**Kick-off: toddler's activity robot**

A toy brand wants a first robot for children from twelve months, made for it under contract and sold in supermarkets. Turning a key on its head rolls its eyes, its arms and legs click round by hand, and a chest button starts light and music. The brand's character has one large and one smaller eye, and both must look the same way.

Targets:
- 100,000 a year, at an ex-works cost of about US$5 with cells and box.
- Standing, it fits 220 mm high, 145 mm wide and 75 mm deep, for the shelf box. Mass is under 270 g with cells.
- Eyes swing at least 20° to each side.
- Arms turn at least 120° forward and back from hanging. Legs turn far enough for it to sit on the floor. Limbs stay where they are put.
- It stands on a 10° slope.
- The button works with less than 4 N anywhere on its face.
- Supply is 3 V from replaceable household cells, 0.4 W while playing, with five hours of play from a set.

Safety and abuse:
- Toy safety rules for under-threes apply. Nothing may come off or break under 70 N, pulled or pushed, including sideways on a foot.
- Gaps between moving parts should keep out a 4.8 mm rod or admit a 12.7 mm one.
- Cells must be out of reach without a tool, and the cover's fastener must stay with the cover.
- It will be chewed, wiped with a damp cloth and dropped from a table 0.9 m high. The colours of the main pieces must not wear or chew off.

Suppliers and processes are open. Please come back with a layout, the joint designs and a list of what still needs testing.

**Design reasoning**

**1. What a toddler does to it**

The 70 N rule sets the strength. The worst places are the ends of levers. A sideways push at the sole, 45 mm below the hip axis, gives 70 × 45 = 3,150 N·mm. An outward pull at the fist, 36 mm below the shoulder, gives 2,520 N·mm. A push on an eye matters too, because the large eye stands proud of its goggle ring and meets the floor first in a fall on the face.

**2. A body of coloured shells**

The colours must not chew off, so each colour is its own moulding, coloured in the melt: red head and torso, green pelvis and key, blue limbs, yellow goggles and ears. ABS suits this. It is tough, takes a polished surface and moulds cheaply at 100,000 a year.

Head, torso, pelvis and legs part on one plane, front from rear. The arms part into inner and outer halves, so that the slim shoulder stub can be moulded whole. Neck and waist are fixed: flanges on head and pelvis are trapped between the torso shells.

Welding the shells would save screws, but a shell could not be reopened if a click or a wire failed its test. I close them with 2.6 mm tapping screws, driven from behind or, in the arms, from the inner side.

**3. One turn of the key, two unequal eyes**

A spring motor behind the key would add cost and a part to overwind, and nobody asks the robot to move by itself. The child's hand drives the eyes directly.

Gears on each eye would turn the eyes right round and show their hollow backs. Instead, a crank on the key has a pin 3 mm off centre, running in a slot in a cross link. The link moves a 7 mm arm behind each eye. Without play the swing is arcsin(3/7) = 25° each way, and it is equal for both eyes because the arms are equal, whatever the size of the balls.

Play decides the length of the arm. At ordinary fits slot, pin, eye bearing and crank bearing can lose 0.7 mm together, and an 8 mm arm would then swing only arcsin(2.3/8) = 17°. So the slot and the link's pin holes have 0.1 mm to each side, and the bearings of eyes and crank 0.15 mm. That adds up to 0.5 mm, and the 7 mm arm still swings arcsin(2.5/7) = 21°. At 25° the large eye's rim comes within 5.5 mm of the crank's axis. The crank is therefore only 10.4 mm thick below its toothed wheel, and its draft thins it to 10 mm where the rim passes, which leaves 0.5 mm. A push on the eye can take up the play and make the two touch; whether that jams the key has to be tried.

Each eye turns on 4.8 mm spindles at its poles. Under 70 N each carries about 35 N at most 1.35 mm from its hub: 47 N·mm over 10.9 mm³, or 4 MPa in the spindle. Where the hubs join the hollow ball I estimate 12 MPa, to be tested. A carrier screwed in behind closes the spindle bearings and guides the link.

The key's 13 mm flange sits under an 8.8 mm hole in the roof and takes a pull. Its 10 mm shoulder above the roof takes a push.

**4. Limbs that click and stay**

A friction washer is silent and loosens with wear. A toothed wheel with a leaf pawl clicks, holds, and slips either way when forced. Twenty teeth give 18° steps, so the quarter turn to sitting is exactly five clicks.

A spring arm moulded into the ABS shell would sit under load for years and creep. The pawl is a separate acetal leaf on a 30 mm span, 3.8 mm wide and 2.1 mm thick in the middle. On top of a tooth it presses with about 10 N: 10 × 30/4 = 75 N·mm over 2.8 mm³ = 27 MPa.

Halfway up a tooth the force is about 6 N. With a 36° flank and 11° of friction, the torque is 6 × tan 47° × 7.8 mm ≈ 0.05 N·m. On a 10° slope the upper body asks for about 0.21 kg × 9.8 × 0.07 m × sin 10° = 0.025 N·m, shared by two hips.

The cost aim decides the next step: one wheel serves all four limbs, and one pawl serves the limbs and the key.

**5. Shoulders and hips need different stubs**

At the shoulder, the wheel is also the retaining flange. A 20 mm screw runs through wheel and stub into the outer half of the arm. Pulled outward at the fist, the arm levers on the edge of its flat face, 10.5 mm above the axis: 70 × 46.5/10.5 = 310 N in the screw, which has about 8 mm of thread. The 9 mm stub, with its 2.9 mm hole, would see 2,520/71 = 36 MPa if it took all the bending. That is close to what ABS stands, and at the fist's lower end, 50 mm down, it becomes 49 MPa. The stub must get thicker, unless a closer sum shows that the screw relieves it.

The same stub at the hip would see 3,150/71 = 44 MPa even in one piece, and the leg's seam would split it. The leg therefore gets a 14 mm stub with an 8 mm bore and its own 18.4 mm flange inside the pelvis. As a whole tube it sees 3,150/241 = 13 MPa. It is split along the leg's seam, though, and I estimate 42 MPa, with peaks of 50 to 60 MPa at the flange corners, still to be tested. ABS yields near 45 MPa, so I expect a break: stub and flange must become one whole tube, a separate piece held between the leg's halves. It costs a mould, and its grip in the leg needs a test.

**6. Standing and sitting**

The toes reach 37 mm forward and the heels 21 to 22 mm back. The cells lie in the back of the torso, near shoulder height. Putting them in the boots would lower the weight, but wires would then cross the hips.

For sitting, the back of the pelvis tongue is extended to 19.5 mm behind the hip axis. The robot leans back about 10° on that and its heels.

**7. Light, sound and cells**

Button cells hold too little for five hours. Two AAA cells give 3 V; at 0.4 W they supply 0.13 A, and about 1 Ah makes seven hours. They lie crosswise in a moulded bay. The door has two tabs and one M2.5 screw whose thread is wound once through a 2.0 mm hole, after which its 1.8 mm neck hangs there.

One 1.2 mm board sits behind the chest. A silicone dome carries a carbon pill onto its tracks and returns the button. Contact comes after 0.6 mm of 1.6 mm travel. The button has flanges on all four sides and stops close to the dome, so a push on an edge still moves the middle.

**8. Making it**

- ABS shells, limbs, eyes, ears, key, button, lens and small covers: injection moulded. Main walls are 1.6 to 2.0 mm; ribs have about 0.6° of draft.
- Crank, link, wheels and pawls: injection moulded acetal, for sliding and flexing.
- Goggles: moulded with two screw posts and six studs, which are heat-staked inside the face to keep the rims from being prised up.
- Contact dome: pressed silicone, with the pill laid in the mould.
- Battery plates: stamped steel, nickel plated. Two coiled springs are soldered on.
- Board: two-layer FR4, etched and fitted with sound chip and lamp.
- Bought: 28 mm speaker, slide switch, cells, screws, nut, and plugs of two and three poles so that they cannot be swapped.

**9. Putting it together, and opening it again**

1. Close the limbs and press on their wheels.
2. Fit goggles, eyes, link, pawl, key and carrier in the face. Clamp the speaker in the back of the head, add the ears and close.
3. Lay pawls and legs in the pelvis front and close it.
4. Fit nut, switch, retainer and contacts in the torso rear.
5. Lay button, lens, board, pawls, arms, head and hips in the torso front.
6. Plug in both leads, close the back, then fit cells and door.

The battery leads are 100 mm long from comb to plug, so the back can lie beside the front while it is plugged in. Combs keep pulls off the solder. No wire crosses a moving joint. Four torso screws open it for repair.

**10. Check against the brief**

- Volume: not shown. Moulding and stamping suit 100,000 a year; mould cavities and the time for 31 tapping screws are still to be planned.
- Size: met; about 197 of 220 mm high, 129 of 145 across the fists, 62 of 75 deep.
- Mass: not shown. The budget is 221 g, but with alkaline cells of about 11.5 g each my tally is nearer 250 g, close to the limit of 270 g; to be weighed.
- Cost: not costed. The hand-driven key and the shared wheel and pawl serve it.
- Eyes: not certain; 21° each way when 0.5 mm of play adds up, 25° without play. Another 0.1 mm brings it down to 20°. The fits are to be measured on moulded parts, and tightened if they lose more.
- Arms: met as drawn; 139° forward and 144° back, where the fist meets the head. The stops named below will take some of that.
- Sitting: hips turn 92.5°, so the legs get there; balance to be tested.
- Limbs hold: met by calculation; click torque to be measured.
- 10° slope: to be tested, and tight backward. A centre of mass 98 mm up shifts 17 mm, against a heel at 21 mm. The soles' 0.55° draft also lets it rock slightly about the seam. About 3 mm is left: I must calculate how far the centre lies behind the seam, and lengthen the heels if it is more.
- Button under 4 N: to be tested at edges and corners.
- 3 V: met. 0.4 W and five hours: to be tested. The circuit may draw up to 0.25 A, or 0.75 W, so its average must be set by the sound and light.
- 70 N: missed at the hip by my own estimate, in doubt at the shoulder, elsewhere to be tested. The hip stub is the weakest place, then the shoulder stub.
- Gaps: under 1 mm at the joint faces, and nearly 13 mm between the boots, which would trap a finger if they stood closer; but missed elsewhere. The space under the key's loops narrows through the forbidden range, and so do a fist closing on the head and a shin closing on the pelvis rim. A round skirt on the key must close the space under its loops to less than 4.8 mm. It has to be flat, because the key slides in over the rise of the roof, and it would then still leave about 5 mm at the back; roof or loops must change with it. Stops must keep fist and shin 12.7 mm off head and rim, and the rim must be cut back over the thighs, because the leg meets it only 2.5° past sitting; what shapes then still allow 120° and sitting has to be worked out. The hanging fist also passes the pelvis at about 5 mm, and a swinging one meets the boot of a raised leg; hand, pelvis and boot must be reshaped for that.
- Cell access: a tool is needed and the screw stays with the door, so met; the door's tabs need a pull test.
- Drop, chewing and damp wiping: to be tested.
- Other rules for under-threes: open; small parts after abuse, loudness and substances in the plastics need laboratory tests.
- Colour: met on the main pieces; the prints on pupils, button and lens need a rub test.

The model that follows doesn't have the hip tube, the key's skirt, the stops for fist and shin, the cut-back rim or the reshaped hand, pelvis and boot yet. I hold back its release for them, and until the shoulder stub is thickened or shown to hold.

design.py (build123d, millimetres) builds the pieces and their assembly, and ends with product, the parts list, where each made piece names the folder of its shop programs. Its other words: bodies: what moves as one, the first standing still; joins: how the copies of a body hold; joints: a tree, each at 0 in the pose drawn; holds_by: the pair that keeps a setting, or hand, or load; lifted: off the floor for this move; stops: copies that meet at the end of a range; loops: pins that close a linkage; cables: drawn only; order: each copy with the way it comes from, and how far; show: about six seconds of the product at work; along: threaded on before the wire is fixed; bends: pressed aside as the other moves; yearly: how many are made in a year; spec: the ratings, loads, sizes and flows of such a product; turn: leaves its place by turning. Part 1 of 3:

FILE: design.py
"""Toddler's activity robot: a key rolls the eyes, arms and legs click round, a chest button starts light and music."""

import math
from functools import cache
from itertools import accumulate

from build123d import *


FRONT, REAR = -1, 1  # the sign of y; head, torso, pelvis and legs part at y = 0
OUTER, INNER = 1, -1  # the halves of an arm
BOTH = (1, -1)
CUT, KEEP = Mode.SUBTRACT, Mode.INTERSECT

# Heights above the soles. Head sizes count from the eyes, torso sizes from the shoulders, pelvis and legs from the hips.
HIP_Z, SHOULDER_Z, EYE_Z = 45, 100, 150

# Mouldings
WALL, LIMB_WALL, RIB = 2.0, 1.8, 1.2
RIB_DRAFT = 0.6
PLAY, SLIP, GRIP, CRUSH = 0.2, 0.15, 0.02, 0.2  # of running fits, seats and press fits, and the height of crush ribs
LIP_W, LIP_H = 0.9, 1.1

# Tapping screws 2.6 in bosses, their heads sunk in wells from behind
SCREW_D, PILOT_D, CLEAR_D, BOSS_D, WELL_D, WELL_FLOOR = 2.6, 2.05, 2.9, 5.2, 5.5, 1.8
HEAD_SCREWS = [(s * x, z) for x, z in ((32, 14), (29.5, -21)) for s in BOTH]
TORSO_SCREWS = [(s * x, z) for x, z in ((30.6, 12.5), (32, -15)) for s in BOTH]
PELVIS_SCREWS = [*((s * 18, 24) for s in BOTH), (0, 16.8)]
TORSO_BOSS_TOP, PELVIS_BOSS_TOP = 4.5, 1.2
POST_D, BOSS_SEAT = WELL_D + 2 * RIB, 1.2  # a well's outside, and how deep a limb's boss sits in it to locate the halves
WIRE_D, COMB_PITCH = 1, 4

# Head and torso: a drafted outline under a spherical crown
HALF_DEPTH, CROWN_R = 25, 150
HEAD_HALF, HEAD_TOP, HEAD_BOTTOM = 41.8, 24.2, -29.6
HEAD_CROWN_Z, HEAD_EDGE_R, HEAD_DRAFT = -15, 4.2, {FRONT: 2, REAR: 4.5}
TORSO_HALF, TORSO_TOP, TORSO_BOTTOM = 38.8, 18.3, -23.2
TORSO_CROWN_Z, TORSO_EDGE_R, TORSO_DRAFT = -12, 4, 1.5
RIVET_D, RIVET_H = 4.6, 1.4
HEAD_RIVETS = [(s * x, z) for x, z in ((34.5, 16), (31, -22.2)) for s in BOTH]
TORSO_RIVETS = [(s * x, z) for x, z in ((33.2, 11.6), (28.8, -16.4)) for s in BOTH]
ROOF_BUMP_AT, ROOF_BUMP_LEAN = (29.7, 22.2), 7
MOUND = [(22.2, -24, 24, 16.6), (24.4, -17.5, 17.5, 14.2), (26.2, -11.5, 11.5, 10.4), (27.3, -6.5, 6.5, 6.5)]  # z, x0, x1, depth
SMILE_AT, SMILE_R, SMILE_TURN = (2.4, -12.8), 11, 150
SCOOPS = [(24.8, 23, -12), (-33, 31, -17)]  # the collar and belt scoops of the chest: z of the centre, diameter, y where they end
NECK_HALF, NECK_DEPTH, NECK_TOP = 27, 15, EYE_Z + HEAD_BOTTOM - SHOULDER_Z - 0.1
SPIGOT_HALF, SPIGOT_DEPTH, SPIGOT_FLANGE = 12, 9.8, (14.5, 11.1, 1.8)  # head and pelvis are trapped in the torso
NECK_GUSSET_X, NECK_GUSSET_H = 15.8, 6

# Eyes: x, radius of the ball, of the goggle's opening and of its ring
RIGHT_EYE, LEFT_EYE = (-15.8, 16.5, 15.2, 20.2), (19.8, 14.2, 12.6, 17.4)
EYES = (RIGHT_EYE, LEFT_EYE)
EYE_Y, EYE_WALL = -12.5, 2
GOGGLE_H, GOGGLE_WAIST_R, GOGGLE_SLEEVE_Y = 2.8, 7, -20.2
BEZEL_Y, BEZEL_LAND, BEZEL_GAP = -22, 0.5, 0.45  # the step inside each ring, which closes round the ball
GOGGLE_SCREWS, GOGGLE_POST_Y, GOGGLE_FLOOR = [(3.3, s * 8.6) for s in BOTH], -16, 1.8
STAKE_D, STAKE_HEAD, STAKE_EDGE, STAKE_TURN = 2.2, (3.6, 1.3), 1.5, 64  # three heat-staked studs hold the far side of each ring to the face
GOGGLE_STAKES = [(x + math.copysign(ring - STAKE_EDGE, x) * math.cos(a), (ring - STAKE_EDGE) * math.sin(a))
                 for x, _, _, ring in EYES for a in map(math.radians, (-STAKE_TURN, 0, STAKE_TURN))]

# Eye drive: the crank's pin swings a link that is pinned to an arm behind each eye
THROW, EYE_ARM = 3, 7
SPINDLE_D, HUB_D, LINK_PIN_D, JOURNAL_D, CRANK_D = 4.8, 6.2, 3.2, 9.4, 10.4  # an eye has a spindle on a hub at each pole: they take a fall on the face
SHELF_Z, SHELF_T, PIVOT_SHELF_T = -17.1, 1.6, 2.2
ARM_Z, LINK_Z = (-21.2, -19.1), (-23.7, -21.5)
ARM_PLANE = Plane(Location((0, EYE_ARM, ARM_Z[0]), (-RIB_DRAFT, 0, 0)))  # an eye's arm slopes by its draft
CRANK_TOP, CRANK_WHEEL_Z, CRANK_TEETH = 23.1, 15.4, (12, 6.5, 5.95)  # count, radius of tips and roots
CARRIER_Y, CARRIER_SCREWS, CARRIER_POST_Y = (6.6, 8.4), [(13.5, 17.2), (9.8, -15)], -1.5
RAILS = (-9.5, 13)

# Ears
EAR_Z, EAR_R, EAR_HOLE_D, EAR_TIP, EAR_DIMPLES = -1.5, 15.1, 30.5, 52.4, 8
EAR_FOOT = Plane((35.7, 0, 0), x_dir=(0, 1, 0), z_dir=(1, 0, -0.09))  # leans with the cheek
EAR_TAB = (8, 2.2, 1.5)  # wide, long, thick

# Key
KEY_D, KEY_TOP, LOOP_AT, LOOP_R, LOOP_HOLE_R, LOOP_T = 10, 42.6, (10.8, 38), 8.9, 3.2, 4.6
KEY_FLANGE, KEY_TENON = (13, 23.3, 25.1), (7, 5.4, 9)  # diameter, from, to; wide, thick, long
KEY_NECK_D, KEY_SHOULDER_Z = 8.4, MOUND[-1][0] + SLIP  # the roof takes a push on the key, as it takes a pull

# Click joints: a stub, a toothed wheel on its square, and a leaf pawl on two rests
STUB_D, STUB_HOLE_D, STUB_L, SQUARE, SQUARE_L = 9, 9.3, 2.6, 6.2, 2.8
HIP_STUB_D, HIP_BORE_D, HIP_FLANGE_D, HIP_FLANGE_T, HIP_ROOT_R = 14, 8, 18.4, 2.6, 0.5  # the leg's own flange takes a pull or a wrench; its wheel only clicks
WHEEL_T, WHEEL_TEETH = 4.2, (20, 8.2, 7.3)
PAWL_L, PAWL_W, PAWL_T, PAWL_END_T, PAWL_GRIP, NOSE_H, NOSE_R, NOSE_W = 34, 3.8, 2.1, 1.2, 2, 1.15, 0.7, 2.6  # 10 N and 27 MPa on top of a tooth
PAWL_AT, KEY_PAWL_AT = 8.2, (6.7, 17.5)  # from the axis to the leaf; the key's has its height too
PAWL_FLOOR = [(6.5, 2.85), (12, 2), (PAWL_L / 2 - PAWL_GRIP, PAWL_END_T), (PAWL_L / 2 + PLAY, PAWL_END_T)]  # of its channel: from the seam, from the leaf's face
PAWL_MOUTH = {FRONT: (3.3, PAWL_W / 2 + 0.3), REAR: (4.2, PAWL_W / 2 + 0.6)}  # depth and half width; the rear one is a funnel
PAWL_HOOD_Y = -6  # from here down the front channel is a closed socket

# Chest
BUTTON_AT, BUTTON_W, BUTTON_H, BUTTON_R, BUTTON_PROUD = (-15.2, -2.6), 29, 23.4, 3.8, 3.4
BUTTON_SEAT_Y, BUTTON_BACK_Y, BUTTON_TRAVEL = -18.6, -17.2, 1.6
BUTTON_FLANGE, BUTTON_STOP = (1.4, 9, 3.6), (7, 2)  # reach, half lengths along x and z; x and half length of the stops
LENS_AT, LENS_D, LENS_R, LENS_PROUD = (17.3, -2.6), 25.4, 22, 5.2
LENS_FLANGE, LENS_LEGS = (1.3, 1.3), (55, 180, 305)
BOARD_Y, BOARD_T, BOARD_BOX, BOARD_EAR_R = -14, 1.2, (-25, 28, -15, 10), 3.5
BOARD_SCREWS = [(3.4, 11.2), (3.4, -16.4)]
BOARD_PROPS = [(*BUTTON_AT, 3.4), (22.4, -5, 2.4)]  # x, z and arm of the crosses that back it behind button and lens
DOME_H, DOME_D, DOME_PEGS, DOME_PEG_D, PILL, PILL_GAP = 5, 12, (-5, 5), 1.5, (4, 0.5), 1
DOME_PRELOAD = 0.4
PLUGS = {"power": (-15.2, -11), "speaker": (-15.2, 6)}  # JST PH
POLES, PLUG_PITCH = {"power": 2, "speaker": 3}, 2  # so that they cannot be swapped; the speaker's middle pole is empty

# Back of the torso: a bay for two IEC R03 (AAA) cells, its door, and the switch
CELL_D, CELL_L, CELL_Y, CELL_ROWS = 10.3, 44.3, 13, (-10.4, 0.4)
BAY_HALF, BAY_Z, BAY_FLOOR, BAY_WALL, BAY_LIP_H = 23.45, (-15.9, 5.9), 7.7, 1.4, 6
PLATE_X, PLATE_T, PLATE_W, PLATE_H, PLATE_R, TAIL_W, TAIL_L, TAIL_R = 24.6, 0.4, 9.4, 10, 0.8, 2.6, 3.6, 0.4
STUD_D, STUD_H = 1.8, 0.7  # embossed in the plates: it meets the shortest plus pip of IEC R03, or centres a spring
SPRING_D, SPRING_WIRE, SPRING_FREE, SPRING_COILS = 4.2, 0.4, 7.5, 4  # its end turn lies within the smallest minus contact of IEC R03, 4.3 across
SPRING_L = 2 * PLATE_X - STUD_H - CELL_L
DOOR_BOX, DOOR_T, DOOR_GAP, DOOR_TABS, DOOR_TAB_W, DOOR_TAB_Y = (-27.3, 27.3, -17.3, 7.4), 1.6, 0.15, (-14, 14), 6, (20.5, 21.9)
DOOR_SCREW_Z, DOOR_CUP_D, DOOR_HEAD_Y, DOOR_SEAT_Y = 10.9, 7.6, 20.8, 19.4
DOOR_SCREW, DOOR_NECK, DOOR_HOLE_D = (2.5, 8), (1.8, 4.5), 2  # a captive screw: its thread is wound through the door's hole once, and then its neck hangs in it
SWITCH_AT, SWITCH_Y, CAP_KNOB, CAP_H, CAP_FLANGE = (14.8, DOOR_SCREW_Z), 17.2, 3.5, 6, (5, 4.6)
SWITCH_BOX, SWITCH_PITCH, SWITCH_PIN_L, SWITCH_TRAVEL, LEVER = (8.6, 3.7, 3.6), 2.5, 4, 2, (1.5, 3)  # SS-12D00G3
RETAINER_Y, RETAINER_W, RETAINER_T = SWITCH_Y - SWITCH_BOX[2], 6.4, 2.6  # one bar backs the switch and the door's nut
RETAINER_SCREWS = [(SWITCH_AT[0] + s * 8.2, DOOR_SCREW_Z) for s in BOTH]
NUT_AF, NUT_H = 5, 2
NUT_Y = RETAINER_Y + NUT_H
BAY_COMB, SLACK_AT, SLACK_R = (8, 1.5, -4), (4, -4), 11.5  # the battery leads' comb, and their service loop

# Back of the head
SPEAKER_Z, SPEAKER_D, SPEAKER_Y, SPEAKER_T, MAGNET_D = -5, 28, 19.4, 5.5, 13
CLAMP_SCREWS, CLAMP_T = [(s * 19.5, SPEAKER_Z) for s in BOTH], 1.8
PAD_D, PAD_T, PAD_ROOM = 12, 1.5, 1  # foam, squeezed by a third
CLAMP_Y, HEAD_COMB = SPEAKER_Y - SPEAKER_T - PAD_ROOM, (0, 12, -22.4)
GRILLE, GRILLE_D = [(0, 1), (4.6, 6), (9.2, 12)], 1.8  # rings of holes: radius, count

# Pelvis
PELVIS_HALF, PELVIS_DEPTH, TONGUE_HALF, TONGUE_BOTTOM, SKIRT_Z, WAIST_Z = 31, 22.6, 9.8, -12.4, 14.8, 24
PELVIS_RIB_X, PELVIS_RIB_R = 2.8, 1.45
PELVIS_FLANGE_DEPTH = 12.4
SEAT_HALF, SEAT_TOP, SEAT_Y, SEAT_R = 9.2, 5, 19.5, 4  # the back of the tongue, on which it sits

# Legs: rows of z, x0, x1, depth
HIP_X = 10.1
THIGH = [(-33, 10.3, 35.4, 13.6), (-12, 10.2, 33.8, 13.2), (0, 10.1, 32.4, 12.3), (5, 10.1, 30.8, 11.1), (8.5, 10.2, 28.6, 8.7), (11, 10.7, 25.6, 5.1), (12, 12.4, 22, 1.2)]
BOOT = [(-45.4, 10.1, 47, 33.6), (-44.2, 7.6, 49.7, 36.2), (-42, 6.5, 50.8, 37.2), (-38, 6.6, 50.4, 36.2), (-32, 7.1, 47.6, 32), (-27.6, 8, 43, 25.8), (-24.8, 9.6, 37.6, 18.4), (-23.2, 14, 31, 9.4)]  # a 12.7 rod passes between the boots
HEEL = [20.6, 21.8, 22, 20.6, 17.4, 14.6, 12, 7]  # depth behind the seam at the boot's rows
LEG_RINGS = [(-15.2, 13, 9.9, 35.3, 14.3), (-20.8, 6, 9.9, 35.7, 14.5)]  # z, slant, x0, x1, depth
BOOT_LINES, SOLE_LINE_Z, LINE_W, LINE_DEPTH = (8.7, 46.4), -41, 0.5, 0.4
BOOT_RIVETS, BOOT_RIVET_Z = (17.6, 28, 38.4), -36.8
LEG_SCREWS = [(22, -8.4, BOSS_SEAT), (15.5, -37.5, -10), (41, -37.5, -10)]  # x, z, and y of the boss's face; driven from behind
THIGH_WEBS = (5.4, -5.4)  # they carry the stub's wall across to the outside of the thigh

# Arms, from the shoulder's inner face; the forearm's sizes count down its own slanted axis
SHOULDER_X, SHOULDER_R, SHOULDER_W, ARM_SEAM = 39, 11.7, 19.4, 8.3
SHOULDER_STUDS, SHOULDER_STUD_AT, SHOULDER_RING = 6, 9, 6
ELBOW_Z, ARM_SPLAY = -6.3, 8.5
FOREARM = Location((ARM_SEAM, 0, ELBOW_Z), (0, -ARM_SPLAY, 0))
ARM_RINGS, ARM_RING_R, ARM_RING_BEAD = (7.5, 13.6), 9, 3.5
FIST_AT, FIST_R, FIST_BACK, CUFF = 29.9, 14.2, 12.7, 2.4
THUMB_AT, THUMB_R = (-8.3, 33.2), 8.7
PALM = (26.8, 12.2, 10.7, 13.2)  # down the arm, half width, half length, height
FINGERS = [(-12, 6.6, 38.4, 32, 10.4), (-6.5, 7.2, 41.3, 30.9, 13.8), (0.7, 8.3, 42.7, 30.1, 15.5), (7.6, 7, 39.8, 30.5, 13.2)]  # y, width, root, tip, reach
KNUCKLES = (0.5, 0.9)  # where joint lines cross a finger, as parts of its curl
PALM_SCREW = (10.4, 1.5, -30)  # the face of its boss; the screw is sunk in the palm
SHOULDER_BOSS = (4.5, 0, 0)  # the wheel's screw passes through the stub into the outer half
SHOULDER_WEBS = (2.6, -2.6)  # they carry the stub's root down the forearm to the palm
LEFT_ARM_POSE = 9
RIGHT_ARM_POSE = LEFT_ARM_POSE - 360 / WHEEL_TEETH[0]

# Half outlines from one end of the seam to the other: (across, depth) of their control points
ROUND = [(0, 0), (0.006, 0.63), (0.25, 1.29), (0.75, 1.29), (0.994, 0.63), (1, 0)]
FULL = [(0, 0), (0.008, 0.85), (0.14, 1.15), (0.86, 1.15), (0.992, 0.85), (1, 0)]
FLAT_INSIDE = [(0, 0), (0.006, 0.7), (0.01, 1.15), (0.012, 1.15), (0.4, 1.2), (0.9, 1.1), (0.992, 0.5), (1, 0)]


# ---------------------------------------------------------------- features


def pull(sketch, y0, y1, taper=RIB_DRAFT, mode=Mode.ADD):
    """Extrudes a sketch of x and z from y0 to y1, narrowing by the draft."""
    for face in sketch.faces():
        face = Plane.XZ.offset(-y0) * face
        extrude(face if face.normal_at().Y * (y1 - y0) > 0 else -face, abs(y1 - y0), taper=taper, mode=mode)


def oblong(x0, x1, z0, z1, r=0.0):
    with BuildSketch() as sketch, Locations(((x0 + x1) / 2, (z0 + z1) / 2)):
        RectangleRounded(abs(x1 - x0), abs(z1 - z0), r) if r else Rectangle(abs(x1 - x0), abs(z1 - z0))
    return sketch.sketch


def block(x0, x1, z0, z1, y0, y1, r=0.0, taper=RIB_DRAFT, mode=Mode.ADD):
    """A rib or pocket that has these sizes at y0, and narrows toward y1 (widens, with a negative taper)."""
    if taper < 0:
        grow = -abs(y1 - y0) * math.tan(math.radians(taper))
        (x0, x1), (z0, z1) = sorted((x0, x1)), sorted((z0, z1))
        x0, x1, z0, z1, y0, y1, r, taper = x0 - grow, x1 + grow, z0 - grow, z1 + grow, y1, y0, r and r + grow, -taper
    pull(oblong(x0, x1, z0, z1, r), y0, y1, taper, mode)


def cone(start, way, d, length, taper):
    plane, tip = Plane(start, z_dir=way), d / 2 - length * math.tan(math.radians(taper))
    return Solid.make_cone(d / 2, tip, length, plane) if taper else Solid.make_cylinder(d / 2, length, plane)


def peg(start, way, d, length, taper=0.0, mode=Mode.ADD):
    """A round post or hole that is d across at its start."""
    add(cone(start, way, d, length, taper), mode=mode)


def rods(places, d, y0, y1, taper=RIB_DRAFT, mode=Mode.ADD):
    """Round posts or holes along y at places (x, z), d across at y0."""
    add([cone((x, y0, z), (0, y1 - y0, 0), d, abs(y1 - y0), taper) for x, z in places], mode=mode)


def rod(x, z, d, y0, y1, taper=RIB_DRAFT, mode=Mode.ADD):
    rods([(x, z)], d, y0, y1, taper, mode)


def bumps(planes, d, h):
    """A rivet head on each plane; its foot is buried."""
    r = (d * d / 4 + h * h) / (2 * h)
    add([Solid.make_sphere(r, plane.offset(h - r), angle1=0) for plane in planes])


def crush_ribs(outline):
    """A socket's outline with a V-shaped rib on each side, which the part that is pressed in crushes."""
    with BuildSketch() as sketch:
        add(outline)
        with Locations(*[Location(e @ 0.5, math.degrees(math.atan2((e % 0).Y, (e % 0).X))) for e in outline.edges()]):
            Polygon((-0.3, 0), (0, -CRUSH), (0.3, 0), (0, CRUSH), align=None, mode=CUT)
    return sketch.sketch


def comb(at, foot, turn=0):
    """A rib with two slots. Wires are pressed into them, so that no pull reaches their solder."""
    half = COMB_PITCH / 2 + WIRE_D / 2 + RIB
    with BuildPart() as part:
        block(-half, half, -RIB / 2, RIB / 2, 0, foot - at[1], taper=-RIB_DRAFT)
        for s in BOTH:
            block((s * COMB_PITCH - WIRE_D) / 2, (s * COMB_PITCH + WIRE_D) / 2, -2, 2, -1, 2.4, taper=0, mode=CUT)
    return part.part.moved(Location(at, (0, turn, 0)))


def half_space(side, mode=KEEP):
    with Locations((0, side * 100, 0)):
        Box(400, 200, 400, mode=mode)


def face_y(x, z, crown_z, inset=0.0):
    """How far the crown of head or torso stands from the seam at x, z."""
    return HALF_DEPTH - CROWN_R + math.sqrt((CROWN_R - inset) ** 2 - x * x - (z - crown_z) ** 2)


def face_plane(x, z, crown_z, lift=0.0):
    """The plane that touches the front crown at x, z."""
    point = Vector(x, -face_y(x, z, crown_z), z)
    normal = (point - Vector(0, CROWN_R - HALF_DEPTH, crown_z)).normalized()
    return Plane(point + normal * lift, x_dir=Vector(0, 0, 1).cross(normal), z_dir=normal)


def crown(crown_z, side, inset, mode):
    with Locations((0, side * (HALF_DEPTH - CROWN_R), crown_z)):
        Sphere(CROWN_R - inset, mode=mode)


def even(rows, count):
    """Rows at even steps, on curves that pass through the given ones and never overshoot them."""
    steps = [math.hypot(b[0] - a[0], max(abs(v - u) for u, v in zip(a[1:], b[1:]))) for a, b in zip(rows, rows[1:])]
    rates = [[(v - u) / h for u, v in zip(a, b)] for a, b, h in zip(rows, rows[1:], steps)]
    slopes = [rates[0], *([2 * p * q / (p + q) if p * q > 0 else 0 for p, q in zip(a, b)] for a, b in zip(rates, rates[1:])), rates[-1]]
    starts, out = [0, *accumulate(steps)], []
    for i in range(count):
        s = starts[-1] * i / (count - 1)
        k = max(j for j in range(len(steps)) if starts[j] <= s)
        t, h = (s - starts[k]) / steps[k], steps[k]
        out.append([(1 + 2 * t) * (1 - t) ** 2 * a + t * (1 - t) ** 2 * h * p + t * t * (3 - 2 * t) * b + t * t * (t - 1) * h * q
                    for a, b, p, q in zip(rows[k], rows[k + 1], slopes[k], slopes[k + 1])])
    return out


def shrunk(rows, wall):
    """The same rows, one wall smaller on every side."""
    z0, z1, x0, x1, deep = rows[0][0], rows[-1][0], min(r[1] for r in rows), max(r[2] for r in rows), max(r[3] for r in rows)
    inward = lambda v, lo, hi: lo + wall + (v - lo) * (1 - 2 * wall / (hi - lo))
    return [(inward(z, z0, z1), inward(a, x0, x1), inward(b, x0, x1), d * (1 - wall / deep)) for z, a, b, d in rows]


def stack(rows, outline, side, count, at=Plane.XY):
    """Half of a smooth body, lofted upward through rows of z, x0, x1 and depth."""
    unit = Edge.make_bezier(*outline)
    deepest, past, sections = max((unit @ (k / 50)).Y for k in range(51)), 0.3, []
    for z, x0, x1, depth in even(rows, count):
        points = [Vector(x0 + u * (x1 - x0), side * (v / deepest * (depth + past) - past), z) for u, v in outline]
        sections.append(at * Wire([Edge.make_bezier(*points), Edge.make_line(points[-1], points[0])]))
    with BuildPart() as half:
        add(Solid.make_loft(sections))
        half_space(side)
    return half.part


def stretched(shape, x=1.0, y=1.0, z=1.0):
    return shape.transform_geometry(Matrix([[x, 0, 0, 0], [0, y, 0, 0], [0, 0, z, 0], [0, 0, 0, 1]]))


def rounded_outline(edges, corners, inset):
    """An outline from its middle and +x edges, mirrored, with its corners rounded."""
    with BuildSketch() as sketch:
        add(Face(Wire([*edges, *(e.mirror(Plane.YZ) for e in edges if abs(e.center().X) > 1)])))
        for (x, z), r in corners:
            fillet([sketch.vertices().sort_by_distance((s * x, z, 0))[0] for s in BOTH], r)
        if inset:
            offset(amount=-inset)
    return sketch.sketch


@cache
def pillow(outline, crown_z, edge_r, draft, side, inset):
    with BuildPart() as half:
        pull(outline(inset), 0, side * (HALF_DEPTH + 1), draft)
        crown(crown_z, side, inset, KEEP)
        fillet(half.faces().filter_by(GeomType.SPHERE)[0].edges(), edge_r - inset)
    return half.part


def lip(outline, side, gap):
    """The tongue on a front shell, or the rebate for it in a rear shell; it leaves out the middle."""
    clear, relief = (SLIP, 1.2) if side == REAR else (0, 0)
    with BuildPart() as ring:
        pull(outline(WALL - LIP_W - clear), 0, LIP_H + clear, 0)
        pull(outline(WALL + relief), -1, 3, 0, CUT)
        block(clear - gap, gap - clear, -50, 50, -1, 3, taper=0, mode=CUT)
    return ring.part


def pilots(places, top, floor):
    """Pilot holes for tapping screws, cored down to floor(x, z)."""
    add([cone((x, top, z), (0, floor(x, z) - top, 0), PILOT_D, abs(floor(x, z) - top), 0.5) for x, z in places], mode=CUT)


def wells(places, foot, draft=RIB_DRAFT):
    rods(places, WELL_D, foot + WELL_FLOOR, 27, -draft, CUT)
    rods(places, CLEAR_D, foot - 1, foot + WELL_FLOOR + 1, 0, CUT)


def pawl_block(place, side, mouth, half=PAWL_W / 2 + SLIP + RIB):
    """Takes the walls of a pawl's channel out of a shell's room."""
    with BuildPart() as walls:
        block(0.6 if side == FRONT else 0.2, PAWL_MOUTH[side][0] + 0.9, -half, half, side * mouth, side * 27, taper=-RIB_DRAFT)
        if side == FRONT:
            block(-SLIP - RIB, 2.4, -PAWL_W / 2 - RIB, PAWL_W / 2 + RIB, PAWL_HOOD_Y, -27, 1, -RIB_DRAFT)
    add(place * walls.part, mode=CUT)


def pawl_pocket(place, side, mouth):
    """The front channel holds the leaf upright while the shells are open, and the rear one gathers its tip. The floor clears the bent leaf."""
    end, lean = PAWL_FLOOR[-1][0], math.tan(math.radians(0.5))
    rows = [(mouth, *PAWL_MOUTH[side]), *((y, deep, PAWL_W / 2 + SLIP + (end - y) * lean) for y, deep in PAWL_FLOOR if y > mouth + 1.5)]
    near = -0.1 if side == FRONT else -0.5
    sections = [Plane.XZ.offset(-side * y) * oblong(near - (end - y) * lean, deep, -half, half).wire() for y, deep, half in rows]
    add(place * Solid.make_loft(sections, ruled=True), mode=CUT)


HIP_WHEEL_X = HIP_X - STUB_L - HIP_FLANGE_T
KEY_PAWL = Pos(KEY_PAWL_AT[0], 0, KEY_PAWL_AT[1])
SHOULDER_PAWLS = [Location((s * (SHOULDER_X - STUB_L - WHEEL_T + PAWL_W / 2), 0, -PAWL_AT), (0, 90, 0)) for s in BOTH]
HIP_PAWLS = [Location((s * (HIP_WHEEL_X - WHEEL_T / 2), 0, PAWL_AT), (0, -90, 0)) for s in BOTH]
LIMB_MOUTH_Y = {FRONT: 0, REAR: TORSO_BOSS_TOP}  # how far from the seam the channels begin
KEY_MOUTH_Y = {FRONT: SLIP - CARRIER_POST_Y, REAR: CARRIER_Y[1] + 2.4}


def spigot(side, z0, z1, inset=0.0, mode=Mode.ADD):
    block(inset - SPIGOT_HALF, SPIGOT_HALF - inset, z0, z1, 0, side * (SPIGOT_DEPTH - inset), mode=mode)


def square(x, turn=0):
    """What a click wheel sits on, pointing to -x from the face at x."""
    with BuildSketch(Plane.YZ.offset(x)) as section:
        RectangleRounded(SQUARE, SQUARE, 0.6, rotation=45 + turn)
    extrude(section.sketch, SQUARE_L, dir=(-1, 0, 0))


def shoulder_stub():
    with BuildSketch() as journal:
        Polygon((-STUB_L, 0), (1, 0), (0.6, STUB_D / 2), (-STUB_L, STUB_D / 2 - 0.05), align=None)
    revolve(journal.sketch.faces(), Axis.X)
    square(-STUB_L, -LEFT_ARM_POSE)


def hip_stub(side):
    """Half of a leg's journal and flange. The front half carries the whole square."""
    face, r, root = HIP_X - STUB_L, HIP_STUB_D / 2, HIP_ROOT_R
    with BuildPart() as part:
        peg((HIP_WHEEL_X - 1, 0, 0), (1, 0, 0), HIP_FLANGE_D, HIP_FLANGE_T + 2)
        block(HIP_WHEEL_X, face, -HIP_FLANGE_D, HIP_FLANGE_D, 0, side * HIP_FLANGE_D, mode=KEEP)
        with BuildSketch():
            add(oblong(face - 1, HIP_X + 1, 0, r + root))
            add(oblong(face, HIP_X, r, r + 3, root), mode=CUT)
        revolve(axis=Axis.X)
        if side == FRONT:
            peg((HIP_WHEEL_X, 0, 0), (1, 0, 0), HIP_STUB_D - 2, 1)
        half_space(side)
        if side == FRONT:
            square(HIP_WHEEL_X)
    return part.part


def hip_bearings(grow=0.0):
    """The holes in both sides of the tongue, chamfered to clear the roots of the stubs."""
    r, edge = HIP_STUB_D / 2 + SLIP + grow, 0.4
    inner, outer = TONGUE_HALF - WALL + edge, TONGUE_HALF - edge
    with BuildPart() as holes:
        with BuildSketch():
            Polygon((inner - 1, 0), (outer + 1, 0), (outer + 1, r + 1), (outer, r), (inner, r), (inner - 1, r + 1), align=None)
        revolve(axis=Axis.X)
        mirror(about=Plane.YZ)
    return holes.part


def teeth(count, tip, root):
    """A click wheel's outline, with a notch on the x axis."""
    with BuildSketch() as star:
        Polygon(*[Vector((root, tip)[k % 2], 0).rotate(Axis.Z, k * 180 / count) for k in range(2 * count)], align=None)
        fillet(star.vertices(), 0.35)
    return star.sketch


# ---------------------------------------------------------------- head

HEAD_FLANGE_Z = SHOULDER_Z + NECK_TOP - WALL - EYE_Z - 0.1


@cache
def head_outline(inset):
    brow, cheek, chin = (40.7, 20.6), (38.8, -19), (32.4, HEAD_BOTTOM)
    with BuildLine() as line:
        ThreePointArc((-brow[0], brow[1]), (0, HEAD_TOP), brow)
        ThreePointArc(brow, (HEAD_HALF, 6), cheek)
        Polyline(cheek, chin, (-chin[0], chin[1]))
    return rounded_outline(line.edges(), [(brow, 6.8), (cheek, 22), (chin, 7)], inset)


def head_body(side, inset=0.0):
    return pillow(head_outline, HEAD_CROWN_Z, HEAD_EDGE_R, HEAD_DRAFT[side], side, inset)


def mound(side, inset=0.0):
    """The rise of the roof round the key, or the room under it."""
    return stack([(z - inset, x0 + inset * k, x1 - inset * k, d - inset * k) for (z, x0, x1, d), k in zip(MOUND, (1, 0.4, 0.1, -0.3))], ROUND, side, 8)


def roof_bump(side):
    with BuildPart() as part:
        with BuildSketch(Plane.XZ):
            with BuildLine():
                Polyline((0, 3), (0, -1.4), (5.3, -1.4), (4.6, 0.7), (3.2, 0.9))
                TangentArc((0, 3), (3.2, 0.9), tangent=(1, 0))
            make_face()
        revolve(axis=Axis.Z, revolution_arc=180 * side)
    return part.part


def ear_foot(s):
    return Location((0, 0, EAR_Z), (0, 0, 90 - 90 * s)) * EAR_FOOT.location


@cache
def head_shell(side):
    """What both halves of the head have: roof, neck spigot, and the seats of key, pawl and ears."""
    with BuildPart() as room:
        add(head_body(side, WALL))
        add(mound(side, WALL))
        pawl_block(KEY_PAWL, side, KEY_MOUTH_Y[side])
        rods(HEAD_SCREWS, BOSS_D if side == FRONT else POST_D, 0, side * 27, -RIB_DRAFT, CUT)
        for x, z in HEAD_SCREWS:
            web = z + (0.7 if z > 0 else 2.9)
            block(x, math.copysign(43, x), web - 0.55, web + 0.55, 0, side * 27, taper=-0.5, mode=CUT)
        if side == FRONT:
            rods(GOGGLE_SCREWS, BOSS_D + PLAY + 2 * RIB, GOGGLE_POST_Y + GOGGLE_FLOOR, -27, -RIB_DRAFT, CUT)
            rods(CARRIER_SCREWS, BOSS_D, CARRIER_POST_Y, -27, -RIB_DRAFT, CUT)
            block(KEY_PAWL_AT[0] + 3, CARRIER_SCREWS[0][0], CARRIER_SCREWS[0][1] - 2, CARRIER_SCREWS[0][1] + 2, CARRIER_POST_Y - 0.5, -27, taper=-RIB_DRAFT, mode=CUT)
            for x, ball, _, _ in EYES:
                block(x - 4.5, x + 4.5, ball + 0.6, ball + 0.6 + PIVOT_SHELF_T, EYE_Y, -27, taper=-RIB_DRAFT, mode=CUT)
            block(RIGHT_EYE[0] - 4.5, LEFT_EYE[0] + 4.5, SHELF_Z - SHELF_T, SHELF_Z, EYE_Y, -27, taper=-RIB_DRAFT, mode=CUT)
            block(-6.4, 6.4, SHELF_Z - SHELF_T + 0.15, SHELF_Z - 0.15, 0, EYE_Y - 1, taper=-RIB_DRAFT, mode=CUT)
        else:
            rod(0, SPEAKER_Z, SPEAKER_D + 2 * RIB + PLAY, SPEAKER_Y - 2, 27, -RIB_DRAFT, CUT)
            rods(CLAMP_SCREWS, BOSS_D, CLAMP_Y, 27, -RIB_DRAFT, CUT)
            for z0, z1 in ((13, 26), (-31, -14)):  # these back the carrier where it has no screws
                block(RIGHT_EYE[0] - RIB / 2, RIGHT_EYE[0] + RIB / 2, z0, z1, CARRIER_Y[1] + SLIP, 27, taper=-RIB_DRAFT, mode=CUT)
            add(comb(HEAD_COMB, 27), mode=CUT)
    half, depth, thick = SPIGOT_FLANGE
    with BuildPart() as shell:
        add(head_body(side))
        add(mound(side))
        for s in BOTH:
            with Locations(Location((s * ROOF_BUMP_AT[0], 0, ROOF_BUMP_AT[1]), (0, s * ROOF_BUMP_LEAN, 0))):
                add(roof_bump(side))
        spigot(side, HEAD_FLANGE_Z - 1, HEAD_BOTTOM + 1.5)
        block(-half, half, HEAD_FLANGE_Z - thick, HEAD_FLANGE_Z, 0, side * depth)
        add(room.part, mode=CUT)
        spigot(side, HEAD_FLANGE_Z - 4, HEAD_BOTTOM + 3.5, LIMB_WALL, CUT)
        add(lip(head_outline, side, 25), mode=Mode.ADD if side == FRONT else CUT)
        peg((0, 0, HEAD_TOP), (0, 0, 1), KEY_NECK_D + 2 * PLAY, 5, mode=CUT)
        pawl_pocket(KEY_PAWL, side, KEY_MOUTH_Y[side])
        for s in BOTH:
            peg((s * 36.2, 0, EAR_Z), (s, 0, 0), EAR_HOLE_D, 10, mode=CUT)
            with Locations(ear_foot(s) * Pos(0, 0, EAR_TAB[2] / 2)):
                Box(EAR_TAB[0] + 0.3, 2 * (EAR_R + EAR_TAB[1]) + 1, EAR_TAB[2] + 0.3, mode=CUT)
    return shell.part


def eye_bearings(x, ball):
    peg((x, EYE_Y, SHELF_Z - 3), (0, 0, 1), SPINDLE_D + 2 * SLIP, 4, mode=CUT)
    peg((x, EYE_Y, ball), (0, 0, 1), SPINDLE_D + 2 * SLIP, PIVOT_SHELF_T + 1.2, mode=CUT)


@cache
def make_head_front():
    smile = face_plane(*SMILE_AT, HEAD_CROWN_Z, -0.35)
    smile = Plane(smile.origin, x_dir=smile.x_dir.rotate(Axis((0, 0, 0), smile.z_dir), 200), z_dir=smile.z_dir)
    with BuildPart() as part:
        add(head_shell(FRONT))
        bumps([face_plane(x, z, HEAD_CROWN_Z) for x, z in HEAD_RIVETS], RIVET_D, RIVET_H)
        add(Solid.make_torus(SMILE_R, 0.45, smile, major_angle=SMILE_TURN), mode=CUT)
        for x, ball, opening, _ in EYES:
            rod(x, 0, 2 * (opening + RIB) + 0.3, -27, -17.5, 0, CUT)
            eye_bearings(x, ball)
        peg((0, 0, SHELF_Z - 3), (0, 0, 1), JOURNAL_D + 2 * PLAY, 4, mode=CUT)
        rods(GOGGLE_SCREWS, BOSS_D + PLAY, GOGGLE_POST_Y, -27, -RIB_DRAFT, CUT)
        rods(GOGGLE_SCREWS, CLEAR_D, -20, -12, 0, CUT)
        rods(GOGGLE_STAKES, STAKE_D + PLAY, -27, GOGGLE_POST_Y, 0, CUT)
        pilots(HEAD_SCREWS, 0, lambda x, z: 0.5 - face_y(x, z, HEAD_CROWN_Z, WALL))
        pilots(CARRIER_SCREWS, CARRIER_POST_Y, lambda x, z: -19)
    return part.part


@cache
def make_head_rear():
    with BuildPart() as part:
        add(head_shell(REAR))
        wells(HEAD_SCREWS, 0)
        rod(0, SPEAKER_Z, SPEAKER_D + PLAY, SPEAKER_Y, SPEAKER_Y - 3, -1.5, CUT)
        add(speaker_chamber(), mode=CUT)
        rods([(r * math.cos(k * math.tau / n), SPEAKER_Z + r * math.sin(k * math.tau / n)) for r, n in GRILLE for k in range(n)], GRILLE_D, SPEAKER_Y, 27, 0, CUT)
        pilots(CLAMP_SCREWS, CLAMP_Y, lambda x, z: face_y(x, z, HEAD_CROWN_Z, WALL))
    return part.part


def speaker_chamber():
    with BuildPart() as part:
        rod(0, SPEAKER_Z, SPEAKER_D - 2, SPEAKER_Y - 1, 27, 2)
        crown(HEAD_CROWN_Z, REAR, WALL, KEEP)
    return part.part


def bezel(ball, opening):
    """The step inside a ring of the goggles; its back follows the ball."""
    r = math.sqrt((ball + BEZEL_GAP) ** 2 - (BEZEL_Y - EYE_Y) ** 2)
    back, wall = EYE_Y - math.sqrt((ball + BEZEL_GAP) ** 2 - opening ** 2), opening + 0.3
    with BuildPart() as part:
        with BuildSketch():
            Polygon((r, BEZEL_Y), (r + 0.05, BEZEL_Y - BEZEL_LAND), (wall, BEZEL_Y - BEZEL_LAND), (wall, GOGGLE_SLEEVE_Y),
                    (r + (opening - r) * (GOGGLE_SLEEVE_Y - BEZEL_Y) / (back - BEZEL_Y) + 0.1, GOGGLE_SLEEVE_Y), align=None)
        revolve(axis=Axis.Y)
    return part.part


def stakes(staked):
    """The studs behind the rings: straight as they are moulded, or with the heads that a hot tip spreads on the inside of the face."""
    head_d, head_h = STAKE_HEAD
    with BuildPart() as part:
        if staked:
            rods(GOGGLE_STAKES, head_d, -27, EYE_Y, 0)
            crown(HEAD_CROWN_Z, FRONT, WALL, KEEP)
        for x, z in GOGGLE_STAKES:
            root, tip = face_y(x, z, HEAD_CROWN_Z) + 1, face_y(x, z, HEAD_CROWN_Z, WALL) - head_h * (head_d / STAKE_D) ** 2
            rod(x, z, STAKE_D, -root, -tip)
        if staked:
            crown(HEAD_CROWN_Z, FRONT, WALL + head_h, CUT)
        else:
            chamfer([stud.edges().sort_by(Axis.Y)[-1] for stud in part.solids()], 0.4)
    return part.part


@cache
def make_goggles(staked=True):
    with BuildSketch() as outline:
        for x, _, _, ring in EYES:
            with Locations((x, 0)):
                Circle(ring)
        fillet([v for v in outline.vertices() if abs(v.Y) > 1], GOGGLE_WAIST_R)
    with BuildPart() as face:
        crown(HEAD_CROWN_Z, FRONT, 0, Mode.ADD)
        for x, _, opening, _ in EYES:
            rod(x, 0, 2 * (opening + RIB), GOGGLE_SLEEVE_Y, -27, -RIB_DRAFT, CUT)
    with BuildPart() as part:
        pull(outline.sketch, -14, -30, 0)
        for x, _, opening, _ in EYES:
            rod(x, 0, 2 * opening - 0.3, -14, -31, -1.2, CUT)
        crown(HEAD_CROWN_Z, FRONT, -GOGGLE_H, KEEP)
        fillet(part.faces().filter_by(GeomType.SPHERE)[0].edges(), 1.9)
        add(face.part, mode=CUT)
        for x, ball, opening, _ in EYES:
            add(bezel(ball, opening).moved(Pos(x, 0, 0)))
        for x, z in GOGGLE_SCREWS:
            rod(x, z, BOSS_D, GOGGLE_POST_Y, -face_y(x, z, HEAD_CROWN_Z) - 1, -RIB_DRAFT)
        pilots(GOGGLE_SCREWS, GOGGLE_POST_Y, lambda x, z: -face_y(x, z, HEAD_CROWN_Z) - 0.3)
        add(stakes(staked))
    return part.part


def eye(ball):
    """A hollow half ball about its centre, looking along -y, and thick at its poles. The pupil is a print."""
    pole, root, tip = ball - 2 * EYE_WALL, SPINDLE_D / 2 + 0.6, LINK_PIN_D / 2 + 0.9
    with BuildPart() as room:
        Sphere(ball - EYE_WALL, rotation=(0, 0, 90))
        block(-ball, ball, -pole, pole, 4, -ball, taper=1, mode=KEEP)
    with BuildPart() as part:
        Sphere(ball, rotation=(0, 0, 90))
        half_space(FRONT)
        peg((0, 0, ball), (0, 0, 1), SPINDLE_D, PIVOT_SHELF_T + 1)
        peg((0, 0, pole - 1), (0, 0, 1), HUB_D, ball + 1.35 - pole)
        peg((0, 0, ARM_Z[0] + 1), (0, 0, 1), SPINDLE_D, SHELF_Z - ARM_Z[0])
        peg((0, 0, SHELF_Z + 0.25), (0, 0, 1), HUB_D, 1 - pole - SHELF_Z)
        add(room.part, mode=CUT)
        with BuildSketch(ARM_PLANE):
            with BuildLine():
                ThreePointArc((-root, -EYE_ARM), (0, -EYE_ARM - root), (root, -EYE_ARM))
                Line((root, -EYE_ARM), (tip, 0))
                ThreePointArc((tip, 0), (0, tip), (-tip, 0))
                Line((-tip, 0), (-root, -EYE_ARM))
            make_face()
        extrude(amount=ARM_Z[1] - ARM_Z[0])
        peg((0, EYE_ARM, LINK_Z[0]), (0, 0, 1), LINK_PIN_D, 3)
        chamfer(part.edges().group_by(Axis.Z)[0], 0.3)
    return part.part


@cache
def make_right_eye():
    return eye(RIGHT_EYE[1])


@cache
def make_left_eye():
    return eye(LEFT_EYE[1])


def ear_cone(inset, mode):
    r, step = EAR_R - inset, (46.5 - inset * 0.7, 9.2 - inset * 0.8)
    with BuildSketch() as section:
        with BuildLine():
            Polyline((EAR_TIP - inset, 0), (30, 0), (30, r + 0.1), (41 - inset / 2, r - 0.05), *([] if inset else [(46.2, 10.2)]), step)
            TangentArc((EAR_TIP - inset, 0), step, tangent=(0, 1))
        make_face()
    revolve(section.sketch.faces(), Axis.X, mode=mode)


@cache
def make_ear():
    with BuildPart() as part:
        ear_cone(0, Mode.ADD)
        split(bisect_by=EAR_FOOT)
        with Locations(EAR_FOOT.location * Pos(0, 0, EAR_TAB[2] / 2)):
            Box(EAR_TAB[0], 2 * (EAR_R + EAR_TAB[1]), EAR_TAB[2])
        ear_cone(LIMB_WALL, CUT)
        for k in range(EAR_DIMPLES):
            with Locations(Rot(k * 360 / EAR_DIMPLES, 0, 0) * Pos(45.2, 0, 13.5) * Rot(0, 135, 0)):
                Sphere(2.2, mode=CUT)
    return part.part


@cache
def make_key():
    flange_d, flange_z0, flange_z1 = KEY_FLANGE
    with BuildPart() as loop:
        with BuildSketch():
            with Locations(((LOOP_R + LOOP_HOLE_R) / 2, 0)):
                RectangleRounded(LOOP_R - LOOP_HOLE_R, LOOP_T, 1.2)
            with Locations(*[(5.9, s * LOOP_T / 2) for s in BOTH]):
                Ellipse(1.15, 1, mode=CUT)
        revolve(axis=Axis.Y)
    with BuildPart() as part:
        with BuildSketch(Plane.XZ):
            with BuildLine():
                Polyline((0, KEY_TOP), (0, flange_z0), (4.6, flange_z0), (flange_d / 2, flange_z0 + 0.2), (flange_d / 2, flange_z1 - 0.1), (KEY_NECK_D / 2, flange_z1),
                         (KEY_NECK_D / 2, KEY_SHOULDER_Z), (KEY_D / 2, KEY_SHOULDER_Z), (KEY_D / 2, KEY_TOP - KEY_D / 2))
                RadiusArc((KEY_D / 2, KEY_TOP - KEY_D / 2), (0, KEY_TOP), -KEY_D / 2)
            make_face()
        revolve(axis=Axis.Z)
        for s in BOTH:
            with Locations(Location((s * LOOP_AT[0], 0, LOOP_AT[1]), (0, 90 - s * 90, 0))):
                add(loop.part)
        for side in (FRONT, REAR):
            block(-3.2, 3.2, MOUND[-1][0] - 0.6, KEY_TOP - 2.2, side * 5.5, side * 2.2, 3, 5, CUT)
        with BuildSketch(Plane.XY.offset(flange_z0)):
            Rectangle(*KEY_TENON[:2])
        extrude(amount=-KEY_TENON[2], taper=1)
        chamfer(part.edges().group_by(Axis.Z)[0], 0.5)
    return part.part


@cache
def make_crank():
    (wide, thick, _), foot = KEY_TENON, SHELF_Z + 0.5  # it hangs on the key, clear of the shelf
    top = Plane.XY.offset(CRANK_TOP)
    with BuildPart() as part:
        with BuildSketch(top):
            add(teeth(*CRANK_TEETH))
        extrude(amount=CRANK_WHEEL_Z - CRANK_TOP, taper=RIB_DRAFT)
        peg((0, 0, CRANK_WHEEL_Z), (0, 0, -1), CRANK_D, CRANK_WHEEL_Z - foot, 0.7)
        peg((0, 0, foot), (0, 0, -1), JOURNAL_D + 0.1, foot - ARM_Z[0], 0.6)
        peg((0, -THROW, ARM_Z[0]), (0, 0, -1), LINK_PIN_D, ARM_Z[0] - LINK_Z[0])
        chamfer(part.edges().group_by(Axis.Z)[0], 0.3)
        with BuildSketch(top):
            add(crush_ribs(oblong(GRIP - wide / 2, wide / 2 - GRIP, GRIP - thick / 2, thick / 2 - GRIP)))
        extrude(amount=ARM_Z[0] + WALL - CRANK_TOP, taper=1, mode=CUT)
        with BuildSketch(top):
            Rectangle(wide + 0.6, thick + 0.6)
        extrude(amount=-0.8, taper=45, mode=CUT)
    return part.part


@cache
def make_cross_link():
    x0, x1, y = RIGHT_EYE[0], LEFT_EYE[0], EYE_Y + EYE_ARM
    with BuildPart() as part:
        with BuildSketch() as plan:
            with Locations(((x0 + x1) / 2, y)):
                SlotCenterToCenter(x1 - x0, 6.4)
            with Locations((0, -1.4)):
                RectangleRounded(11, 14, 1.5)
            fillet([v for v in plan.vertices() if abs(abs(v.X) - 5.5) < 0.01 and abs(v.Y - y - 3.2) < 0.01], 1.5)
            with Locations((0, 5 - THROW - 0.2)):
                SlotCenterToCenter(10, LINK_PIN_D + PLAY, rotation=90, mode=CUT)
            with Locations((x0, y), (x1, y)):
                Circle(LINK_PIN_D / 2 + PLAY / 2, mode=CUT)
        extrude(amount=LINK_Z[1] - LINK_Z[0])
    return part.part


@cache
def make_eye_carrier():
    y0, y1 = CARRIER_Y
    left, right = LEFT_EYE[0] + 4.5, RIGHT_EYE[0] - 4.5
    with BuildSketch() as plate:
        add(oblong(right, left, SHELF_Z - SHELF_T - 0.6, 20.1, 2))
        add(oblong(-10, 10.7, 13, 25, 1.5), mode=CUT)
        add(oblong(-14, 16, -10, 7, 3), mode=CUT)
        for x in RAILS:
            add(oblong(x - 2.5, x + 2.5, LINK_Z[0] - 2.4, SHELF_Z, 1))
    with BuildPart() as part:
        pull(plate.sketch, y0, y1, 0)
        block(right + 1, left - 1, SHELF_Z - SHELF_T + 0.15, SHELF_Z - 0.15, EYE_Y + 0.05, y0, taper=-0.5)
        block(-6.8, 12.8, SHELF_Z - 3, SHELF_Z + 1, EYE_Y - 1, CARRIER_POST_Y, taper=0.5, mode=CUT)
        block(-6.6, 6.6, SHELF_Z - 3, SHELF_Z + 1, EYE_Y - 1, 0.05, taper=0.5, mode=CUT)
        peg((0, 0, SHELF_Z - 3), (0, 0, 1), JOURNAL_D + 2 * PLAY, 4, mode=CUT)
        for x, ball, _, _ in EYES:
            block(x - 3.3, x + 3.3, ball + 0.7, ball + 0.5 + PIVOT_SHELF_T, EYE_Y + 0.05, y0, taper=-0.5)
            eye_bearings(x, ball)
        for x in RAILS:
            block(x - 1.6, x + 1.6, LINK_Z[0] - 1.9, LINK_Z[0] - 0.3, EYE_Y + EYE_ARM - 3.5, y0, taper=-0.5)
        rods(CARRIER_SCREWS, BOSS_D + 0.1, CARRIER_POST_Y, y0, -RIB_DRAFT)
        block(CARRIER_SCREWS[0][0], LEFT_EYE[0] - 2, LEFT_EYE[1] + 1.1, CARRIER_SCREWS[0][1] + 0.4, CARRIER_POST_Y + 0.2, y0, taper=-0.5)
        rods(CARRIER_SCREWS, CLEAR_D, y1, CARRIER_POST_Y, -RIB_DRAFT, CUT)
    return part.part


@cache
def make_speaker_clamp():
    with BuildPart() as part:
        with BuildSketch():
            SlotCenterToCenter(2 * CLAMP_SCREWS[0][0], 7)
            Circle(MAGNET_D / 2 + 2)
            with Locations(*[(x, 0) for x, _ in CLAMP_SCREWS]):
                Circle(CLEAR_D / 2, mode=CUT)
        extrude(amount=CLAMP_T)
        peg((0, 0, 0), (0, 0, -1), MAGNET_D + 2 * (PLAY + RIB), PAD_ROOM + 1, 1)
        peg((0, 0, 0), (0, 0, -1), MAGNET_D + 2 * PLAY, PAD_ROOM + 1, -1, CUT)
    return part.part


# ---------------------------------------------------------------- torso


@cache
def torso_outline(inset):
    top, waist, low = (TORSO_HALF, 16), (TORSO_HALF, -16.8), (29, -21.1)
    with BuildLine() as line:
        ThreePointArc((-top[0], top[1]), (0, TORSO_TOP), top)
        Polyline(top, waist, low)
        ThreePointArc(low, (0, TORSO_BOTTOM), (-low[0], low[1]))
    return rounded_outline(line.edges(), [(top, 6), (waist, 7), (low, 20)], inset)


def torso_body(side, inset=0.0):
    return pillow(torso_outline, TORSO_CROWN_Z, TORSO_EDGE_R, TORSO_DRAFT, side, inset)


def neck(side, inset=0.0):
    w, d = NECK_HALF - inset, NECK_DEPTH - inset
    with BuildPart() as part:
        add(stack([(13 - inset, -w, w, d), (NECK_TOP + 1, -w, w, d)], FULL, side, 2))
        block(-30, 30, 10, NECK_TOP - inset, 0, side * 20, mode=KEEP)
    return part.part

def button_box(grow=0.0):
    x, z = BUTTON_AT
    return x - BUTTON_W / 2 - grow, x + BUTTON_W / 2 + grow, z - BUTTON_H / 2 - grow, z + BUTTON_H / 2 + grow


def door_outline(grow):
    x0, x1, z0, z1 = DOOR_BOX
    with BuildSketch() as sketch:
        add(oblong(x0 - grow, x1 + grow, z0 - grow, z1 + grow, 2 + grow))
        with Locations((0, DOOR_SCREW_Z - 2)):
            SlotCenterToCenter(4, DOOR_CUP_D + 2 * grow, rotation=90)
    return sketch.sketch


def door_slab(grow, depth):
    """The door's outline, from outside down to a depth under the back."""
    with BuildPart() as part:
        pull(door_outline(grow), 15, 27, 0)
        crown(TORSO_CROWN_Z, REAR, depth, CUT)
    return part.part


def bay(grow, mode):
    """The battery bay with its walls grown to this thickness."""
    half = PLATE_X + 0.6 + grow
    block(-half, half, BAY_Z[0] - grow, BAY_Z[1] + grow, BAY_FLOOR - grow, 27, 0, -RIB_DRAFT, mode)


def switch_box(w, h):
    return SWITCH_AT[0] - w / 2, SWITCH_AT[0] + w / 2, SWITCH_AT[1] - h / 2, SWITCH_AT[1] + h / 2


@cache
def torso_shell(side):
    """What both halves of the torso have: neck, bosses, and the seats of head, pelvis, arms and pawls."""
    with BuildPart() as room:
        add(torso_body(side, WALL))
        add(neck(side, WALL))
        for place in SHOULDER_PAWLS:
            pawl_block(place, side, LIMB_MOUTH_Y[side])
        for s in BOTH:
            foot = DOOR_SCREW_Z + RETAINER_W / 2 + 0.4 if (side, s) == (REAR, 1) else NECK_TOP - WALL - NECK_GUSSET_H
            block(s * NECK_GUSSET_X - RIB / 2, s * NECK_GUSSET_X + RIB / 2, foot, NECK_TOP, 0, side * 27, taper=-RIB_DRAFT, mode=CUT)
        if side == FRONT:
            rods(TORSO_SCREWS, BOSS_D + 0.1, 0, -27, -RIB_DRAFT, CUT)
            rods(BOARD_SCREWS, BOSS_D, BOARD_Y, -27, -RIB_DRAFT, CUT)
            block(*button_box(PLAY + RIB), BUTTON_SEAT_Y, -27, BUTTON_R + PLAY + RIB, -RIB_DRAFT, CUT)
        else:
            rods(TORSO_SCREWS, POST_D, TORSO_BOSS_TOP, 27, -RIB_DRAFT, CUT)
            bay(BAY_WALL, CUT)
            add(door_slab(1.6, DOOR_T + BAY_WALL), mode=CUT)
            rod(0, DOOR_SCREW_Z, DOOR_CUP_D + 2.8, DOOR_SEAT_Y - RIB, 27, -RIB_DRAFT, CUT)
            rod(0, DOOR_SCREW_Z, NUT_AF + 3.2, RETAINER_Y, DOOR_SEAT_Y, -1, CUT)
            x0, x1, _, _ = switch_box(SWITCH_BOX[0] + 2 * (SLIP + RIB), 0)
            block(x0, x1, BAY_Z[1] + 1, TORSO_TOP - 1.5, RETAINER_Y, 27, taper=-RIB_DRAFT, mode=CUT)
            rods(RETAINER_SCREWS, BOSS_D, RETAINER_Y, 27, -RIB_DRAFT, CUT)
            block(3, TORSO_SCREWS[0][0] - 3, DOOR_SCREW_Z - 1.4, DOOR_SCREW_Z + 1.8, RETAINER_Y + 0.3, 27, taper=-RIB_DRAFT, mode=CUT)
            for x, z in RETAINER_SCREWS:
                block(x - 1.2, x + 1.2, BAY_Z[1] + 1, z, RETAINER_Y + 0.3, 27, taper=-RIB_DRAFT, mode=CUT)
    with BuildPart() as shell:
        add(torso_body(side))
        if side == FRONT:
            add(chest_scoops(), mode=CUT)
            add(chest_rims())
        add(neck(side))
        add(room.part, mode=CUT)
        add(lip(torso_outline, side, 28), mode=Mode.ADD if side == FRONT else CUT)
        spigot(side, NECK_TOP - 3, NECK_TOP + 1, -SLIP, CUT)
        spigot(side, TORSO_BOTTOM - 1, TORSO_BOTTOM + 3.4, -SLIP, CUT)
        for s in BOTH:
            peg((s * (TORSO_HALF - 3), 0, 0), (s, 0, 0), STUB_HOLE_D, 4, mode=CUT)
        for place in SHOULDER_PAWLS:
            pawl_pocket(place, side, LIMB_MOUTH_Y[side])
    return shell.part


def chest_scoops():
    with BuildPart() as part:
        for z, d, end in SCOOPS:
            rod(0, z, d, -30, end, 1)
        for z in (14.6, 16):
            block(-12, 12, z - 0.3, z + 0.3, -31, -15, taper=0, mode=CUT)
        add(torso_body(FRONT, 0.5), mode=CUT)
    return part.part


def chest_rims():
    with BuildPart() as part:
        block(*button_box(1.5), -27, -19, BUTTON_R + 1.5, -3)
        rod(*LENS_AT, LENS_D + 3, -27, -19, -3)
        crown(TORSO_CROWN_Z, FRONT, -0.9, KEEP)
        fillet([e for f in part.faces().filter_by(GeomType.SPHERE) for e in f.edges()], 0.6)
    return part.part


@cache
def make_torso_front():
    with BuildPart() as part:
        add(torso_shell(FRONT))
        bumps([face_plane(x, z, TORSO_CROWN_Z) for x, z in TORSO_RIVETS], RIVET_D, RIVET_H)
        rods(TORSO_SCREWS, BOSS_D + 0.1, 0, TORSO_BOSS_TOP)
        block(*button_box(PLAY), BUTTON_SEAT_Y + 0.5, -28, BUTTON_R + PLAY, -0.5, CUT)
        rod(*LENS_AT, LENS_D + 0.3, -17.5, -28, 0, CUT)
        pilots(TORSO_SCREWS, TORSO_BOSS_TOP, lambda x, z: -15.5)
        pilots(BOARD_SCREWS, BOARD_Y, lambda x, z: BOARD_Y - 7.4)
    return part.part
